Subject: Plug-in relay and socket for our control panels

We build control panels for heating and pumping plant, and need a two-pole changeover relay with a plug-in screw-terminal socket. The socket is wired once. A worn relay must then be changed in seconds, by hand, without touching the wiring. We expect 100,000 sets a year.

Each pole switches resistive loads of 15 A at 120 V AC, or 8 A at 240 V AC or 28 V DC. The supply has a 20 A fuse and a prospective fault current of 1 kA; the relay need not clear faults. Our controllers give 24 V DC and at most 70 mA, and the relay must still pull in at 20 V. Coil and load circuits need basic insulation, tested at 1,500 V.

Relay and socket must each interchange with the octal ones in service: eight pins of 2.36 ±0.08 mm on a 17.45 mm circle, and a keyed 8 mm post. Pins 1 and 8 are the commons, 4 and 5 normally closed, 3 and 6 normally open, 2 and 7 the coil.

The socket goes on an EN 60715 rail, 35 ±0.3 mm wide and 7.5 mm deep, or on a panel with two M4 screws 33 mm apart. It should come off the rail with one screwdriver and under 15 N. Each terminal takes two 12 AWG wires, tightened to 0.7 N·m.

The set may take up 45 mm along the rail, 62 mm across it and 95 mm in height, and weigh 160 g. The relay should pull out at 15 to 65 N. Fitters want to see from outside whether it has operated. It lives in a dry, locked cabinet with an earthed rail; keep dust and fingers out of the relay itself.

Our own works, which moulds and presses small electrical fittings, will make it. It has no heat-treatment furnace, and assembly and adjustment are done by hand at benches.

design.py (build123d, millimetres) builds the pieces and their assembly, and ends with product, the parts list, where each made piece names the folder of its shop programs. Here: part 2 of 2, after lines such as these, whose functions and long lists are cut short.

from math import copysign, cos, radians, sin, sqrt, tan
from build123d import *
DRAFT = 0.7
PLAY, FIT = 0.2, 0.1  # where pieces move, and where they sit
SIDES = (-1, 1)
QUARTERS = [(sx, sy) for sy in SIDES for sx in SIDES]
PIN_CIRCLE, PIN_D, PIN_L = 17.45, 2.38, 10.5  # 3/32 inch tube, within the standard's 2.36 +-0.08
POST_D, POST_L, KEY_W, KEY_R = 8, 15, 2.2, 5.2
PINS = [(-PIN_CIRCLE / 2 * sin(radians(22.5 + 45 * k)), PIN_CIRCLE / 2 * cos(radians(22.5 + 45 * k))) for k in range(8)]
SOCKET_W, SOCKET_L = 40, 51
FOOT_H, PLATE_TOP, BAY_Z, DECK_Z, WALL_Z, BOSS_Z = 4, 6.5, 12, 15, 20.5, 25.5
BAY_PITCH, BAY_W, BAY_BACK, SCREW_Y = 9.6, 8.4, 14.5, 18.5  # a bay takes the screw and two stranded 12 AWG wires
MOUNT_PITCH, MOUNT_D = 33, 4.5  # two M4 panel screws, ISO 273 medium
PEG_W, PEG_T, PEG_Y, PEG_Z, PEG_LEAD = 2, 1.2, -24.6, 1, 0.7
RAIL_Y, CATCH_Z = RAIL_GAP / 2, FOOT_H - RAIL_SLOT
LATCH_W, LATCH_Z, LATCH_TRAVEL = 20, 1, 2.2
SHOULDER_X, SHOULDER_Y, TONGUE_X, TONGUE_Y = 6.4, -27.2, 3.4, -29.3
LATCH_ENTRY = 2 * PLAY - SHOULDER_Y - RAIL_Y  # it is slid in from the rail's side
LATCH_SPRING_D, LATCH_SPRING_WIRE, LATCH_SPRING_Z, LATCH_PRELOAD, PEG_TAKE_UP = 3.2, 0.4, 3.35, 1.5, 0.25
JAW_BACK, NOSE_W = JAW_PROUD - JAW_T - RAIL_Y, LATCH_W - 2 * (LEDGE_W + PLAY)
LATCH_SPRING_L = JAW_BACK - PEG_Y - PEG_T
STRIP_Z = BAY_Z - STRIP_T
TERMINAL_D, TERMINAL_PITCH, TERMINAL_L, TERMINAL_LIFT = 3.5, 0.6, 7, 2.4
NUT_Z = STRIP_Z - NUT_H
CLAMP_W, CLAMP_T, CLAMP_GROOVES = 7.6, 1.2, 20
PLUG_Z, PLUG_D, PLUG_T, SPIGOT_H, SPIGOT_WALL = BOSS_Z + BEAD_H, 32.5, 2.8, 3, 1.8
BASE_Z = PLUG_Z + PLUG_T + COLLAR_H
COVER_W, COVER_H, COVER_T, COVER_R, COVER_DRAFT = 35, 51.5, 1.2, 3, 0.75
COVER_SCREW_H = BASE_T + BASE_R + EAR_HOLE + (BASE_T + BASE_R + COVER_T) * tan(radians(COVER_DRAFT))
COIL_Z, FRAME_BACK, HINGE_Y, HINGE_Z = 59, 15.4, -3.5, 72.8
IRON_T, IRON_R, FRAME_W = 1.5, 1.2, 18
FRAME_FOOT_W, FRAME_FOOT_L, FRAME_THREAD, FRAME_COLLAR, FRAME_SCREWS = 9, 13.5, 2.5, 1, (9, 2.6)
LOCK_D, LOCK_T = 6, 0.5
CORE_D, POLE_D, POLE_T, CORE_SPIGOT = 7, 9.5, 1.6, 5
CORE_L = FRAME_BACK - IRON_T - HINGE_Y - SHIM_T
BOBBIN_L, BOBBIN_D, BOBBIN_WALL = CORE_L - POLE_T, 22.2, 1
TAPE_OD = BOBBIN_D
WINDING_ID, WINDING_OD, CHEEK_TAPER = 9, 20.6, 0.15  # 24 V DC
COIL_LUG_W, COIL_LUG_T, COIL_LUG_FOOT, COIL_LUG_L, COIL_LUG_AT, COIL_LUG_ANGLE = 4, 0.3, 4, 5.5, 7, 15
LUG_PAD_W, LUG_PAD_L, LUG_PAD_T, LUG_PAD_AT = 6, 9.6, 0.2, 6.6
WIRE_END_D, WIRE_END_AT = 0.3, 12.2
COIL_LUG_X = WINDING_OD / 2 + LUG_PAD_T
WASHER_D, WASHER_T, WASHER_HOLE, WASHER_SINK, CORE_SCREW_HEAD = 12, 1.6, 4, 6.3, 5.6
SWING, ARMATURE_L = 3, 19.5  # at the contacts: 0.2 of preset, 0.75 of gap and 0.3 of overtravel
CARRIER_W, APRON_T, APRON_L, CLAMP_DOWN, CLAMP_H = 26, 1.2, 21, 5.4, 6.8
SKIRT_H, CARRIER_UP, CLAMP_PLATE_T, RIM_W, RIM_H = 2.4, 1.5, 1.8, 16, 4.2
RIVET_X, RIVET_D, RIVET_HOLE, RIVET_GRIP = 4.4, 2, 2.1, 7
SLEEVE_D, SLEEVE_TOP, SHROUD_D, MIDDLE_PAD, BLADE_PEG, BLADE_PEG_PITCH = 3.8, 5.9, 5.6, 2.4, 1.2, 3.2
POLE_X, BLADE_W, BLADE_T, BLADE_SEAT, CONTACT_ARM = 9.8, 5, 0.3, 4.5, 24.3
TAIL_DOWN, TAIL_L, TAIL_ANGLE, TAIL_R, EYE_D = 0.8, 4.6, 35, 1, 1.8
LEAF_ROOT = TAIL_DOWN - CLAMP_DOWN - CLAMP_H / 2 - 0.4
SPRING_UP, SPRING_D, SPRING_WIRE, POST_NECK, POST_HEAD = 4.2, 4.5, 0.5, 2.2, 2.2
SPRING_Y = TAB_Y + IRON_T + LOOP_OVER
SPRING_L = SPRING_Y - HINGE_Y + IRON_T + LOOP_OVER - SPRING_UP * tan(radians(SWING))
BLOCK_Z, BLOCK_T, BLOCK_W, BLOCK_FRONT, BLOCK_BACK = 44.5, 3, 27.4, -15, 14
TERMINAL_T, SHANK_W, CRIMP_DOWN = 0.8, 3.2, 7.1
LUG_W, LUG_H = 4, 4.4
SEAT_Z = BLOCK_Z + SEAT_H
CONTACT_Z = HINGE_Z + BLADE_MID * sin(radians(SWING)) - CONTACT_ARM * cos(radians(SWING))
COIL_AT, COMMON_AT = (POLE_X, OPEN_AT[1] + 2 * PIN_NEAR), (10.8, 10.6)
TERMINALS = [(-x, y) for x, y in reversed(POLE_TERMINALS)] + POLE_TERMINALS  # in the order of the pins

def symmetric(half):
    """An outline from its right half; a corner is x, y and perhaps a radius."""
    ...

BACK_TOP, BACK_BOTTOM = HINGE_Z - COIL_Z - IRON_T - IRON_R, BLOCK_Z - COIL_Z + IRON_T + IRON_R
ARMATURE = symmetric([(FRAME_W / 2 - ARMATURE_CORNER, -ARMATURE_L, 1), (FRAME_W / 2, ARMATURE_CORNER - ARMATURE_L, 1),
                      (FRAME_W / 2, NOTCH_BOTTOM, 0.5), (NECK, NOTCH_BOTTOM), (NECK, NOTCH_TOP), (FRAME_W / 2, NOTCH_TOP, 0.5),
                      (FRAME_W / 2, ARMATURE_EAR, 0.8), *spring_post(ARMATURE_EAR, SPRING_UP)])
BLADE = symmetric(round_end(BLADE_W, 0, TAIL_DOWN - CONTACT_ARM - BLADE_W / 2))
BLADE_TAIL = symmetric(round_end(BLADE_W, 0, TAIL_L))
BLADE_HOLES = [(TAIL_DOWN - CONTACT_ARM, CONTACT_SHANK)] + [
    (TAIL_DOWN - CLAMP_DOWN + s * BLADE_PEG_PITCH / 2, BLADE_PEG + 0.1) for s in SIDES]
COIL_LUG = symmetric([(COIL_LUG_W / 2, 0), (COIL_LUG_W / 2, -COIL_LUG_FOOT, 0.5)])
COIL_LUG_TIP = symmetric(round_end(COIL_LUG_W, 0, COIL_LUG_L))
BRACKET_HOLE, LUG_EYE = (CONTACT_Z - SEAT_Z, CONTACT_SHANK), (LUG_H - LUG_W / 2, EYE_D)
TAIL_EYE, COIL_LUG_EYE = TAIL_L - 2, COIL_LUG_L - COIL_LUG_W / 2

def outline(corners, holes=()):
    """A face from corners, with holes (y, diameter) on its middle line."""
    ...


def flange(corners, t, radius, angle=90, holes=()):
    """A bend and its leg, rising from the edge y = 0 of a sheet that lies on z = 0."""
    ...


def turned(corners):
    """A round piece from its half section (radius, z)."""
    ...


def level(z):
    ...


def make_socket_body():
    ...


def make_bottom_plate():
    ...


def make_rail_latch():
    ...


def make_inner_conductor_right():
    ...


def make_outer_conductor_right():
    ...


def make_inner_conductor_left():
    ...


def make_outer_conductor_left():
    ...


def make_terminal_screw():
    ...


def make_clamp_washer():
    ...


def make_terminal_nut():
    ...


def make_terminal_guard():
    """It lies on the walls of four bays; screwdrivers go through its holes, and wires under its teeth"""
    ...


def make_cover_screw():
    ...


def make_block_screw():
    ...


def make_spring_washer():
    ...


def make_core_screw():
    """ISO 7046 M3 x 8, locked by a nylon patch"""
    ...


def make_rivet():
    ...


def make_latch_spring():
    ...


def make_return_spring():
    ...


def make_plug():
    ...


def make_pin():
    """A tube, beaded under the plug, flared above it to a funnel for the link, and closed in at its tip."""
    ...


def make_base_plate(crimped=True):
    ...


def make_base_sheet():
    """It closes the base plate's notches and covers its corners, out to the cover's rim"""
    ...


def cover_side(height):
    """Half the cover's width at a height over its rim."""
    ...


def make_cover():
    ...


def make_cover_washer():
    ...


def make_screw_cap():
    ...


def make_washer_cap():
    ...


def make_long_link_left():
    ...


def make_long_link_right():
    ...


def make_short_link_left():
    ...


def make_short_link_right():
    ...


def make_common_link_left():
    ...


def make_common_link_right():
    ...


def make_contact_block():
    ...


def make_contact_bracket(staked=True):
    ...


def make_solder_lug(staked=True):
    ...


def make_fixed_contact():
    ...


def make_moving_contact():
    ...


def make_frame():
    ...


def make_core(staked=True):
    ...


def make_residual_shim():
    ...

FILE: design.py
def winding_room(inner, outer):
    """Half section between two diameters and the bobbin's tapered cheeks."""
    low = [(d / 2, BOBBIN_WALL - CHEEK_TAPER * (d - WINDING_ID) / (BOBBIN_D - WINDING_ID)) for d in (inner, outer)]
    return low + [(r, BOBBIN_L - z) for r, z in reversed(low)]


def make_bobbin():
    with BuildPart() as bobbin:
        with BuildSketch():
            Circle(BOBBIN_D / 2)
        extrude(amount=BOBBIN_L)
        add(turned(winding_room(WINDING_ID, BOBBIN_D)), mode=Mode.SUBTRACT)
        with BuildSketch(level(BOBBIN_L)):  # a flat under the frame's leg stops it turning
            Rectangle(12, BACK_TOP + IRON_R - FIT, align=(Align.CENTER, Align.MIN))
        extrude(amount=CHEEK_TAPER - BOBBIN_WALL)
        for z, way in ((0, 1), (BOBBIN_L, -1)):
            with BuildSketch(level(z)):
                Circle(CORE_D / 2 + PLAY)
            extrude(amount=way * BOBBIN_L / 2, taper=DRAFT, mode=Mode.SUBTRACT)
    return bobbin.part


def wire_ends():
    """The wire's two ends, skeined, rise past the pads to the lugs' tips"""
    lug = COIL_LUG_X + (WIRE_END_AT - WIRE_END_D - COIL_LUG_AT) * tan(radians(COIL_LUG_ANGLE))
    with BuildPart() as ends:
        with BuildSketch(Plane.YZ.offset(lug)), Locations((0, WIRE_END_AT)):
            Circle(WIRE_END_D / 2)
        extrude(amount=WINDING_OD / 2 - WIRE_END_D - lug)
        mirror(about=Plane.YZ)
    return ends.part


def make_winding():
    with BuildPart() as winding:
        add(turned(winding_room(WINDING_ID, WINDING_OD)))
        add(wire_ends())
    return winding.part


def make_lug_pad():
    with BuildPart() as pad:  # keeps the lug and the soldering iron off the enamel
        with BuildSketch():
            RectangleRounded(LUG_PAD_W, LUG_PAD_L, 0.5)
        extrude(amount=LUG_PAD_T)
    return pad.part


def make_coil_tape():
    with BuildPart() as tape:
        add(turned(winding_room(WINDING_OD, TAPE_OD)))
        # It lies over the pads and the lugs' feet; the lugs' tips and the wire's ends come out through it
        with Locations((0, 0, LUG_PAD_AT)):
            Box(2 * COIL_LUG_X, LUG_PAD_W, LUG_PAD_L, mode=Mode.SUBTRACT)
        for depth, length in ((COIL_LUG_T, -COIL_LUG_FOOT), (1, 2.5)):
            with BuildSketch(level(COIL_LUG_AT)):
                Rectangle(2 * (COIL_LUG_X + depth), COIL_LUG_W)
            extrude(amount=length, mode=Mode.SUBTRACT)
        add(wire_ends(), mode=Mode.SUBTRACT)
    return tape.part


def make_coil_lug():
    with BuildPart() as lug:
        extrude(outline(COIL_LUG), COIL_LUG_T)
        add(flange(COIL_LUG_TIP, COIL_LUG_T, TAIL_R, COIL_LUG_ANGLE, [(COIL_LUG_EYE, EYE_D)]))
    return lug.part


def rivet_places():
    return Locations([(s * RIVET_X, -CLAMP_DOWN) for s in SIDES])


def peg_places():
    return Locations([(sx * POLE_X, sy * BLADE_PEG_PITCH / 2 - CLAMP_DOWN) for sx, sy in QUARTERS])


def make_armature():
    with BuildPart() as armature:
        extrude(outline(ARMATURE), IRON_T)
        with rivet_places():
            Hole(RIVET_HOLE / 2)
    return armature.part


def make_blade_carrier():
    top = CLAMP_H / 2 - CLAMP_DOWN
    with BuildPart() as carrier:
        # Apron and skirts shield the armature from the blades
        with BuildSketch(level(IRON_T)):
            add(outline(symmetric([(CARRIER_W / 2, -APRON_L, 0.6), (CARRIER_W / 2, top)])))
        extrude(amount=APRON_T)
        with BuildSketch(level(IRON_T)):
            add(outline(symmetric([(CARRIER_W / 2, -APRON_L, 0.6), (CARRIER_W / 2, top)])))
            Rectangle(CARRIER_W - 2 * APRON_T, 3 * APRON_L, mode=Mode.SUBTRACT)
        extrude(amount=-SKIRT_H, taper=DRAFT)
        # Seat of the blades, and the wall between their tails and the hinge
        with BuildSketch(level(IRON_T + APRON_T)):
            add(outline(symmetric([(CARRIER_W / 2, top - CLAMP_H), (CARRIER_W / 2, CARRIER_UP, 0.6)])))
        extrude(amount=BLADE_SEAT - IRON_T - APRON_T, taper=DRAFT)
        # Each rivet's sleeve stands in a moat that takes a shroud of the clamp plate: 6.5 of creepage to the blade
        with BuildSketch(level(BLADE_SEAT)), rivet_places():
            Circle((SHROUD_D + PLAY) / 2)
        extrude(amount=IRON_T + APRON_T - BLADE_SEAT, mode=Mode.SUBTRACT)
        with BuildSketch(level(IRON_T + APRON_T)), rivet_places():
            Circle(SLEEVE_D / 2)
        extrude(amount=SLEEVE_TOP - IRON_T - APRON_T, taper=DRAFT)
        with BuildSketch(level(BLADE_SEAT)), Locations((0, -CLAMP_DOWN)):  # keeps the clamp plate from bowing
            Rectangle(MIDDLE_PAD, CLAMP_H - 2 * PLAY)
        extrude(amount=BLADE_T)
        with BuildSketch(level(BLADE_SEAT)), peg_places():
            Circle(BLADE_PEG / 2)
        extrude(amount=1)
        with rivet_places():
            Hole(RIVET_HOLE / 2)
    return carrier.part


def make_clamp_plate():
    seat = BLADE_SEAT + BLADE_T
    with BuildPart() as plate:
        with BuildSketch(), Locations((0, -CLAMP_DOWN)):
            RectangleRounded(CARRIER_W, CLAMP_H, 0.6)
        extrude(amount=CLAMP_PLATE_T)
        with BuildSketch(), Locations((0, -CLAMP_DOWN)):  # rim round the rivets' heads
            RectangleRounded(RIM_W, CLAMP_H + 0.8, 2.5)
        extrude(amount=RIM_H, taper=2 * DRAFT)
        fillet(plate.edges().group_by(Axis.Z)[-1], 0.6)
        with BuildSketch(level(RIVET_GRIP - seat)), Locations((0, -CLAMP_DOWN)):
            SlotCenterToCenter(2 * RIVET_X, 4)
        extrude(amount=3, mode=Mode.SUBTRACT)
        with BuildSketch(), rivet_places():
            Circle(SHROUD_D / 2)
        extrude(amount=IRON_T + APRON_T + FIT - seat)
        with BuildSketch(level(SLEEVE_TOP + FIT - seat)), rivet_places():  # clear of the sleeves, so that the blades are gripped
            Circle((SLEEVE_D + FIT) / 2)
        extrude(amount=-SLEEVE_TOP, taper=-DRAFT, mode=Mode.SUBTRACT)
        with BuildSketch(), peg_places():
            Circle((BLADE_PEG + PLAY) / 2)
        extrude(amount=0.9, mode=Mode.SUBTRACT)
        with rivet_places():
            Hole(RIVET_HOLE / 2)
    return plate.part


def make_contact_blade():
    with BuildPart() as blade:
        extrude(outline(BLADE, BLADE_HOLES), BLADE_T)
        add(flange(BLADE_TAIL, BLADE_T, TAIL_R, TAIL_ANGLE, [(TAIL_EYE, EYE_D)]))
    return blade.part


if __name__ == "__main__":
    upright = Rot(90, 0, 0)
    magnet = Pos(0, FRAME_BACK - IRON_T, COIL_Z) * upright
    hinge = Pos(0, HINGE_Y, HINGE_Z) * Rot(90 - SWING, 0, 0)
    bays = [Pos((k - 1.5) * BAY_PITCH, s * SCREW_Y, BAY_Z) for s in SIDES for k in range(4)]
    ends = [Location((0, 0, STRIP_Z), turn) for turn in (0, 180)]
    seats = {n: Location((*at, SEAT_Z), 180 * (n in (4, 5))) * upright * Pos(0, 0, -TERMINAL_T / 2) for n, at in enumerate(TERMINALS, 1)}
    links = {n: Pos(x, y, PLUG_Z - PIN_L) for n, (x, y) in enumerate(PINS, 1)}
    blades = [hinge * Pos(s * POLE_X, -TAIL_DOWN, BLADE_SEAT) for s in SIDES]
    coil_lugs = [magnet * Plane((s * COIL_LUG_X, 0, COIL_LUG_AT), x_dir=(0, s, 0), z_dir=(s, 0, 0)).location for s in SIDES]
    cover_sides = [Location((s * cover_side(COVER_SCREW_H), 0, BASE_Z + COVER_SCREW_H), (0, s * (90 - COVER_DRAFT), 0)) for s in SIDES]
    cover_back = Pos(0, cover_side(COIL_Z - BASE_Z), COIL_Z)
    bracket_pins, lug_pins = (4, 5, 3, 6), (1, 8, 2, 7)
    under_block = [Location((0, y, BLOCK_Z - BLOCK_T), (180, 0, 0)) for y in FRAME_SCREWS]
    pin, screw, washer, nut = make_pin(), make_terminal_screw(), make_clamp_washer(), make_terminal_nut()
    bracket, lug, contact = make_contact_bracket(), make_solder_lug(), make_fixed_contact()

    assembly = Compound(children=[
        Location() * make_socket_body(),  # Socket body-1
        Location() * make_bottom_plate(),  # Bottom plate-1
        Location() * make_rail_latch(),  # Rail latch-1
        Location((0, PEG_Y + PEG_T, LATCH_SPRING_Z), (-90, 0, 0)) * make_latch_spring(),  # Latch spring-1
        *[place * make_inner_conductor_right() for place in ends],  # Inner conductor right
        *[place * make_inner_conductor_left() for place in ends],  # Inner conductor left
        *[place * make_outer_conductor_right() for place in ends],  # Outer conductor right
        *[place * make_outer_conductor_left() for place in ends],  # Outer conductor left
        *[place * Pos(0, 0, NUT_Z - BAY_Z) * nut for place in bays],  # Terminal nut
        *[place * washer for place in bays],  # Clamp washer
        *[place * Pos(0, 0, CLAMP_T) * screw for place in bays],  # Terminal screw
        *[place * Pos(0, 0, WALL_Z - STRIP_Z) * make_terminal_guard() for place in ends],  # Terminal guard
        Pos(0, 0, PLUG_Z) * make_plug(),  # Plug-1
        *[Pos(x, y, PLUG_Z) * pin for x, y in PINS],  # Pin
        Pos(0, 0, BASE_Z) * make_base_plate(),  # Base plate-1
        Pos(0, 0, BASE_Z) * make_base_sheet(),  # Base sheet-1
        links[4] * make_long_link_left(),  # Long link left-1
        links[5] * make_long_link_right(),  # Long link right-1
        *[links[n] * make_short_link_left() for n in (2, 3)],  # Short link left
        *[links[n] * make_short_link_right() for n in (6, 7)],  # Short link right
        links[1] * make_common_link_left(),  # Common link left-1
        links[8] * make_common_link_right(),  # Common link right-1
        Pos(0, 0, BLOCK_Z) * make_contact_block(),  # Contact block-1
        *[seats[n] * bracket for n in bracket_pins],  # Contact bracket
        *[seats[n] * Pos(0, CONTACT_Z - SEAT_Z, TERMINAL_T) * contact for n in bracket_pins],  # Fixed contact
        *[seats[n] * lug for n in lug_pins],  # Solder lug
        *[place * make_spring_washer() for place in under_block],  # Spring washer
        *[place * Pos(0, 0, LOCK_T) * make_block_screw() for place in under_block],  # Block screw
        magnet * Pos(0, 0, -IRON_T) * make_frame(),  # Frame-1
        magnet * make_core(),  # Core-1
        magnet * Pos(0, 0, CORE_L) * make_residual_shim(),  # Residual shim-1
        magnet * make_bobbin(),  # Bobbin-1
        magnet * make_winding(),  # Winding-1
        *[place * Pos(0, LUG_PAD_AT - COIL_LUG_AT, -LUG_PAD_T) * make_lug_pad() for place in coil_lugs],  # Lug pad
        magnet * make_coil_tape(),  # Coil tape-1
        *[place * make_coil_lug() for place in coil_lugs],  # Coil lug
        hinge * make_armature(),  # Armature-1
        hinge * make_blade_carrier(),  # Blade carrier-1
        *[place * make_contact_blade() for place in blades],  # Contact blade
        *[place * Pos(0, TAIL_DOWN - CONTACT_ARM, BLADE_T) * make_moving_contact() for place in blades],  # Moving contact
        hinge * Pos(0, 0, BLADE_SEAT + BLADE_T) * make_clamp_plate(),  # Clamp plate-1
        *[hinge * Pos(s * RIVET_X, -CLAMP_DOWN, RIVET_GRIP) * make_rivet() for s in SIDES],  # Rivet
        Pos(0, SPRING_Y, HINGE_Z + SPRING_UP) * upright * make_return_spring(),  # Return spring-1
        Pos(0, 0, BASE_Z) * make_cover(),  # Cover-1
        *[place * make_cover_screw() for place in cover_sides],  # Cover screw
        cover_back * Rot(COVER_DRAFT - 90, 0, 0) * make_cover_washer(),  # Cover washer-1
        cover_back * Rot(-90, 0, 0) * Pos(0, 0, WASHER_T - (WASHER_SINK - CORE_SCREW_HEAD) / 2) * make_core_screw(),  # Core screw-1
        *[place * make_screw_cap() for place in cover_sides],  # Screw cap
        cover_back * Rot(COVER_DRAFT - 90, 0, 0) * make_washer_cap(),  # Washer cap-1
    ])

    def copies(name, count):
        return [f"{name}-{n}" for n in range(1, count + 1)]

    def made(name, material, finish, **more):
        return {name: {"folder": name.lower().replace(" ", "_"), "material": material, "finish": finish, **more}}

    def put(names, way, travel):
        return {"put": names, "from": way, "travel": travel}

    def point(place, *local):
        return list((place * Pos(*local)).position)

    def along_leg(place, t, length, angle, side=0):
        return point(place * Pos(0, 0, t + TAIL_R) * Rot(angle, 0, 0), side, length, -t - TAIL_R)

    above, below, front, back = [0, 0, 1], [0, 0, -1], [0, -1, 0], [0, 1, 0]
    face_on = list(hinge.z_axis.direction)
    kinds = [f"{row} conductor {hand}" for row in ("Inner", "Outer") for hand in ("right", "left")]
    conductors = [name for kind in kinds for name in copies(kind, 2)]
    terminal_of = dict(zip(bracket_pins + lug_pins, copies("Contact bracket", 4) + copies("Solder lug", 4)))
    link_kinds = [f"{kind} link {hand}" for kind in ("Long", "Short", "Common") for hand in ("left", "right")]
    link_of = dict(enumerate(["Common link left-1", *copies("Short link left", 2), "Long link left-1",
                              "Long link right-1", *copies("Short link right", 2), "Common link right-1"], 1))
    poles, eight = (1, 2), range(1, 9)
    sems = "terminal screw M3.5x7 with captive square washer"
    unscrewed = 360 * TERMINAL_LIFT / TERMINAL_PITCH

    product = {
        "name": "Plug-in octal relay with rail socket",
        "yearly": 100000,
        "pieces": {
            **made("Socket body", "PBT-GF30 V0", "black plastic"),
            **made("Bottom plate", "PA6 V0", "black plastic"),
            **made("Rail latch", "acetal (POM)", "#d9d5b8 plastic"),
            **made("Latch spring", "spring steel", "steel"),
            **{kind: made(kind, "brass C260", "tin", flexible=True)[kind] for kind in kinds},  # spring-hard strip
            **made("Terminal nut", "cold-heading steel C10C", "zinc steel"),
            "Terminal screw": {"bought": sems, "material": "steel", "finish": "zinc steel", "threads": [
                {"male": True, "d": TERMINAL_D, "pitch": TERMINAL_PITCH, "from": [0, 0, -CLAMP_T], "to": [0, 0, -TERMINAL_L]}]},
            "Clamp washer": {"bought": sems, "material": "steel", "finish": "zinc steel"},
            **made("Terminal guard", "PBT-GF30 V0", "black plastic"),
            **made("Plug", "bakelite", "black plastic"),
            **made("Pin", "brass C260", "nickel", set=True),
            **made("Base plate", "steel DC01", "yellow zinc", set=True),
            **made("Base sheet", "polyester film", "black plastic"),
            **{kind: made(kind, "copper ETP", "tin")[kind] for kind in link_kinds},
            **made("Contact block", "bakelite", "black plastic"),
            **made("Contact bracket", "brass C260", "silver", set=True),
            **made("Fixed contact", "silver contact AgNi", "gold", set=True),
            **made("Solder lug", "brass C260", "tin", set=True),
            "Block screw": {"bought": "ISO7045 M2.5x6"},
            "Spring washer": {"bought": "DIN137 M2.5"},
            **made("Frame", "steel DC01", "yellow zinc"),
            **made("Core", "cold-heading steel C10C", "nickel", set=True),
            **made("Residual shim", "polyester film", "white plastic"),
            **made("Bobbin", "PA6-GF30 V0", "#d8c88a plastic"),
            **made("Winding", "copper winding", "copper"),
            **made("Lug pad", "vulcanised fibre", "#8a4a2a plastic"),
            **made("Coil tape", "insulation winding", "#c9a650 plastic"),
            **made("Coil lug", "brass C260", "tin"),
            **made("Armature", "steel DC01", "yellow zinc"),
            **made("Blade carrier", "PBT-GF30 V0", "black plastic"),
            **made("Contact blade", "beryllium copper", "copper", flexible=True),  # mill-hardened C17410, half as conductive as copper
            **made("Moving contact", "silver contact AgNi", "gold", set=True),
            **made("Clamp plate", "PBT-GF30 V0", "black plastic"),
            "Rivet": {"bought": f"RIVET {RIVET_D}x{RIVET_GRIP}"},
            **made("Return spring", "stainless steel 304", "stainless steel"),
            **made("Cover", "PC V0", "clear"),
            "Cover screw": {"bought": "ISO7045 M2x3"},
            **made("Cover washer", "steel DC01", "yellow zinc"),
            "Core screw": {"bought": "countersunk cross screw M3x8", "material": "steel", "finish": "yellow zinc", "threads": [
                {"male": True, "d": 3, "pitch": 0.5, "from": [0, 0, -2], "to": [0, 0, -8]}]},
            **made("Screw cap", "PC V0", "clear"),
            **made("Washer cap", "PC V0", "clear"),
        },
        "bodies": {
            "socket": ["Socket body-1", "Bottom plate-1", "Latch spring-1", *conductors, *copies("Terminal nut", 8),
                       *copies("Terminal guard", 2)],
            "latch": ["Rail latch-1"],
            "relay": ["Plug-1", *copies("Pin", 8), "Base plate-1", *link_of.values(), "Contact block-1", *terminal_of.values(),
                      *copies("Fixed contact", 4), *copies("Block screw", 2), *copies("Spring washer", 2), "Frame-1", "Core-1",
                      "Residual shim-1", "Bobbin-1", "Winding-1", "Coil tape-1", *copies("Lug pad", 2), *copies("Coil lug", 2),
                      "Return spring-1", "Cover-1", *copies("Cover screw", 2), "Cover washer-1", "Core screw-1",
                      "Base sheet-1", *copies("Screw cap", 2), "Washer cap-1"],
            "armature": ["Armature-1", "Blade carrier-1", "Clamp plate-1", *copies("Contact blade", 2), *copies("Rivet", 2)],
            **{f"contact {n}": [f"Moving contact-{n}"] for n in poles},
            **{f"screw {n}": [f"Terminal screw-{n}"] for n in eight},
            **{f"washer {n}": [f"Clamp washer-{n}"] for n in eight},
        },
        "joins": [
            ["Bottom plate-1", "Socket body-1", "snap"],
            ["Base plate-1", "Plug-1", "crimp"],
            ["Base sheet-1", "Base plate-1", "glue"],  # acrylic, as silicone fouls contacts
            *[[f"Terminal guard-{n}", "Socket body-1", "glue"] for n in poles],
            *[[f"Screw cap-{n}", "Cover-1", "glue"] for n in poles],
            ["Washer cap-1", "Cover-1", "glue"],
            *[[f"Pin-{n}", "Plug-1", "stake"] for n in eight],
            *[[link_of[n], f"Pin-{n}", "solder"] for n in eight],  # soft solder, dipped
            *[[link_of[n], terminal_of[n], "solder"] for n in eight],  # soft solder, by iron, once the fork is closed
            *[[terminal_of[n], "Contact block-1", "stake"] for n in eight],
            *[[f"Fixed contact-{n}", f"Contact bracket-{n}", "stake"] for n in range(1, 5)],
            *[[f"Moving contact-{n}", f"Contact blade-{n}", "stake"] for n in poles],
            ["Core-1", "Frame-1", "stake"],
            ["Residual shim-1", "Core-1", "glue"],
            ["Winding-1", "Bobbin-1", "linked"],
            ["Coil tape-1", "Winding-1", "glue"],
            *[[f"Coil lug-{n}", "Coil tape-1", "glue"] for n in poles],
            *[[f"Lug pad-{n}", "Winding-1", "glue"] for n in poles],
            *[[f"Coil lug-{n}", "Winding-1", "solder"] for n in poles],  # at the wire's two ends only
        ],
        "joints": [
            # All eight clips hold the relay, and all eight beads stop it; one of each is named
            {"name": "unplug", "type": "slide", "on": "socket", "moves": "relay", "at": [0, 0, BOSS_Z], "axis": above,
             "range": [0, POST_L + 3], "comes_out": True, "holds_by": ["Inner conductor right-1", "Pin-8"]},
            {"name": "armature", "type": "hinge", "on": "relay", "moves": "armature", "at": [0, HINGE_Y, HINGE_Z],
             "axis": [1, 0, 0], "range": [0, SWING]},
            # A blade bends along its free length
            *[{"name": f"blade {n}", "type": "hinge", "on": "armature", "moves": f"contact {n}", "flexes": f"Contact blade-{n}",
               "at": point(blade, 0, LEAF_ROOT, BLADE_T / 2), "axis": [-1, 0, 0], "range": [0, 2.2]} for n, blade in zip(poles, blades)],
            {"name": "latch", "type": "slide", "on": "socket", "moves": "latch", "at": [0, JAW_BACK, CATCH_Z], "axis": front,
             "range": [0, LATCH_TRAVEL]},
            *[{"name": f"screw {n}", "type": "screw", "on": "socket", "moves": f"screw {n}", "at": list(bay.position),
               "axis": above, "pitch": TERMINAL_PITCH, "range": [0, 360 * TERMINAL_L / TERMINAL_PITCH], "comes_out": True}
              for n, bay in zip(eight, bays)],
            *[{"name": f"washer {n}", "type": "slide", "on": "socket", "moves": f"washer {n}", "at": list(bay.position),
               "axis": above, "range": [0, TERMINAL_L], "comes_out": True} for n, bay in zip(eight, bays)],
        ],
        "couples": [{"follows": f"washer {n}", "drive": f"screw {n}", "ratio": TERMINAL_PITCH / 360,
                     "between": [f"Clamp washer-{n}", f"Terminal screw-{n}"]} for n in eight],
        "followers": [{"joint": f"blade {n}", "between": [f"Moving contact-{n}", f"Fixed contact-{n + 2}"], "toward": -1} for n in poles],
        "stops": [
            {"joint": "unplug", "at": 0, "between": ["Pin-1", "Socket body-1"]},
            {"joint": "armature", "at": 0, "between": ["Moving contact-1", "Fixed contact-1"]},  # both poles
            {"joint": "armature", "at": SWING, "between": ["Armature-1", "Residual shim-1"]},
            {"joint": "latch", "at": 0, "between": ["Rail latch-1", "Socket body-1"]},
            {"joint": "latch", "at": LATCH_TRAVEL, "between": ["Rail latch-1", "Bottom plate-1"]},
        ],
        "springs": [
            {"copy": "Return spring-1", "from": ["relay", [0, SPRING_Y, HINGE_Z + SPRING_UP]],
             "to": ["armature", [0, SPRING_Y - SPRING_L, HINGE_Z + SPRING_UP]]},
            {"copy": "Latch spring-1", "from": ["socket", [0, PEG_Y + PEG_T, LATCH_SPRING_Z]],
             "to": ["latch", [0, PEG_Y + PEG_T + LATCH_SPRING_L, LATCH_SPRING_Z]]},
        ],
        "harnesses": [
            # The common leads are the thinnest limp stock that carries 17 A
            *[{"name": f"Common lead {n}", "after": "Return spring-1",
               "ends": {"blade": {"on": f"Contact blade-{n}", "by": "solder", "at": along_leg(blade, BLADE_T, TAIL_EYE, TAIL_ANGLE),
                                  "out": [s * 0.1, 1, 0.5]},
                        "lug": {"on": f"Solder lug-{n}", "by": "solder", "out": [s * 0.3, 0.3, 1],
                                "at": [s * COMMON_AT[0], COMMON_AT[1] + TERMINAL_T / 2, SEAT_Z + LUG_EYE[0]]}},
               "runs": [["blade", 45, [s * 11, 2, HINGE_Z + 4], [s * 13, 12, COIL_Z + 5], "lug"]],
               "wires": [[f"COM{n}", "blade.1", "lug.1", "1.5 mm2 thin silicone flex black", 17]]} for n, s, blade in zip(poles, SIDES, blades)],
            *[{"name": f"Coil lead {n}", "after": "Block screw-1",
               "ends": {"coil": {"on": f"Coil lug-{n}", "by": "solder", "out": below,
                                 "at": along_leg(place, COIL_LUG_T, COIL_LUG_EYE, COIL_LUG_ANGLE, -s * COIL_LUG_W / 2)},
                        "lug": {"on": f"Solder lug-{n + 2}", "by": "solder", "at": [s * POLE_X, COIL_AT[1], SEAT_Z + LUG_H],
                                "out": [s * 0.4, 0.4, 1]}},
               "runs": [["coil", 6, "lug"]],
               "wires": [[f"A{n}", "coil.1", "lug.1", "AWG30 PTFE grey", 0.05]]} for n, s, place in zip(poles, SIDES, coil_lugs)],
        ],
        "order": [
            {"put": ["Socket body-1"]},  # it lies upside down until the foot is snapped on
            put(conductors, below, 25),
            put(copies("Terminal nut", 8), below, 12),
            {"group": "foot", "steps": [
                {"put": ["Bottom plate-1"]},
                {"group": "sprung latch", "steps": [{"put": ["Rail latch-1"]}, put(["Latch spring-1"], above, 6)]},
                {"put": ["@sprung latch"], "path": [[0, LATCH_ENTRY, 0], [0, 0, -8]]}]},
            put(["@foot"], below, 15),
            *[put([f"Terminal screw-{n}", f"Clamp washer-{n}"], above, 16) for n in eight],
            put(copies("Terminal guard", 2), above, 10),
            {"group": "relay", "steps": [
                {"put": ["Frame-1"]},
                {"group": "coil", "steps": [
                    {"put": ["Bobbin-1"]},
                    {"put": ["Winding-1"], "in_place": "wound"},
                    *[put([f"{name}-{n}"], [s, 0, 0], 6) for name in ("Lug pad", "Coil lug") for n, s in zip(poles, SIDES)],
                    {"put": ["Coil tape-1"], "in_place": "wound"}]},
                put(["@coil"], front, 25),
                put(["Core-1"], front, 25),
                put(["Residual shim-1"], front, 8),
                {"group": "block", "steps": [
                    {"put": ["Contact block-1"]},
                    *[step for n in range(1, 5) for step in (
                        {"group": f"bracket {n}", "steps": [
                            {"put": [f"Contact bracket-{n}"]}, put([f"Fixed contact-{n}"], back if n < 3 else front, 5)]},
                        put([f"@bracket {n}"], above, 16))],
                    put(copies("Solder lug", 4), above, 16)]},
                put(["@block"], below, 15),
                put(copies("Spring washer", 2), below, 8),
                put(copies("Block screw", 2), below, 15),
                {"group": "clapper", "steps": [
                    {"put": ["Armature-1"]},
                    put(["Blade carrier-1"], face_on, 8),
                    *[step for n in poles for step in (
                        {"group": f"pole {n}", "steps": [{"put": [f"Contact blade-{n}"]}, put([f"Moving contact-{n}"], face_on, 6)]},
                        put([f"@pole {n}"], face_on, 8))],
                    put(["Clamp plate-1"], face_on, 8),
                    put(copies("Rivet", 2), face_on, 14)]},
                {"put": ["@clapper"], "turn": {"at": [0, HINGE_Y - IRON_T, CONTACT_Z], "axis": [1, 0, 0], "angle": 9},
                 "path": [[0, 0, 6], [0, -15, 0]]},
                put(["Return spring-1"], above, 8),
                # Here the brackets are bent to set gap and overtravel, and the spring's tab to set pull-in
                {"group": "base", "steps": [
                    {"put": ["Plug-1"]},
                    put(copies("Pin", 8), below, 20),
                    {"group": "lined plate", "steps": [{"put": ["Base plate-1"]}, put(["Base sheet-1"], below, 5)]},
                    put(["@lined plate"], above, 8),
                    *[put([name], above, 20) for name in link_of.values()]]},
                # The open forks come down over the links, which still swivel; a jig sets the height for soldering
                put(["@base"], below, 28),
                put(["Cover-1"], above, 55),
                *[put([f"Cover screw-{n}"], [s, 0, 0], 6) for n, s in zip(poles, SIDES)],
                put(["Cover washer-1"], back, 5),
                put(["Core screw-1"], back, 12),
                *[put([f"Screw cap-{n}"], [s, 0, 0], 6) for n, s in zip(poles, SIDES)],
                put(["Washer cap-1"], back, 5)]},
            put(["@relay"], above, 20),
        ],
        "show": [
            *[{"move": {"armature": angle}, "seconds": 0.5} for angle in (SWING, 0, SWING, 0)],
            {"move": {"unplug": POST_L + 3, "latch": LATCH_TRAVEL, "screw 1": unscrewed}, "seconds": 1.5},
            {"move": {"unplug": 0, "latch": 0, "screw 1": 0}, "seconds": 1.5},
            *[{"move": {"armature": angle}, "seconds": 0.5} for angle in (SWING, 0)],
        ],
        # A device for a locked cabinet, behind the circuit's fuse: its terminals have guards, but it has no earth
        "spec": {
            "mates": [["Plug-1", "relay 8 pin"], ["Socket body-1", "relay socket 8", [0, 0, BOSS_Z], above],
                      ["Bottom plate-1", "DIN foot"], ["Socket body-1", f"holes {MOUNT_PITCH}"]],
            "swap": {"pull": above, "grip": "Cover-1", "release": "unplug", "live": False, "tools": False},
            "loads": [{"on": "Cover-1", "newtons": 60, "way": below}, {"joint": "screw 1", "newton_metres": 0.8}],
            # The highest of each: 17 A holds at 120 V AC, and 10 A at 240 V AC or 28 V DC, all resistive
            "volts": 240, "amps": 17, "hz": 60, "ka": 1, "watts_lost": 6, "cooling": "AN", "grams": 115,
            "size": [SOCKET_W, SOCKET_L / 2 - TONGUE_Y, BASE_Z + COVER_H],
        },
    }
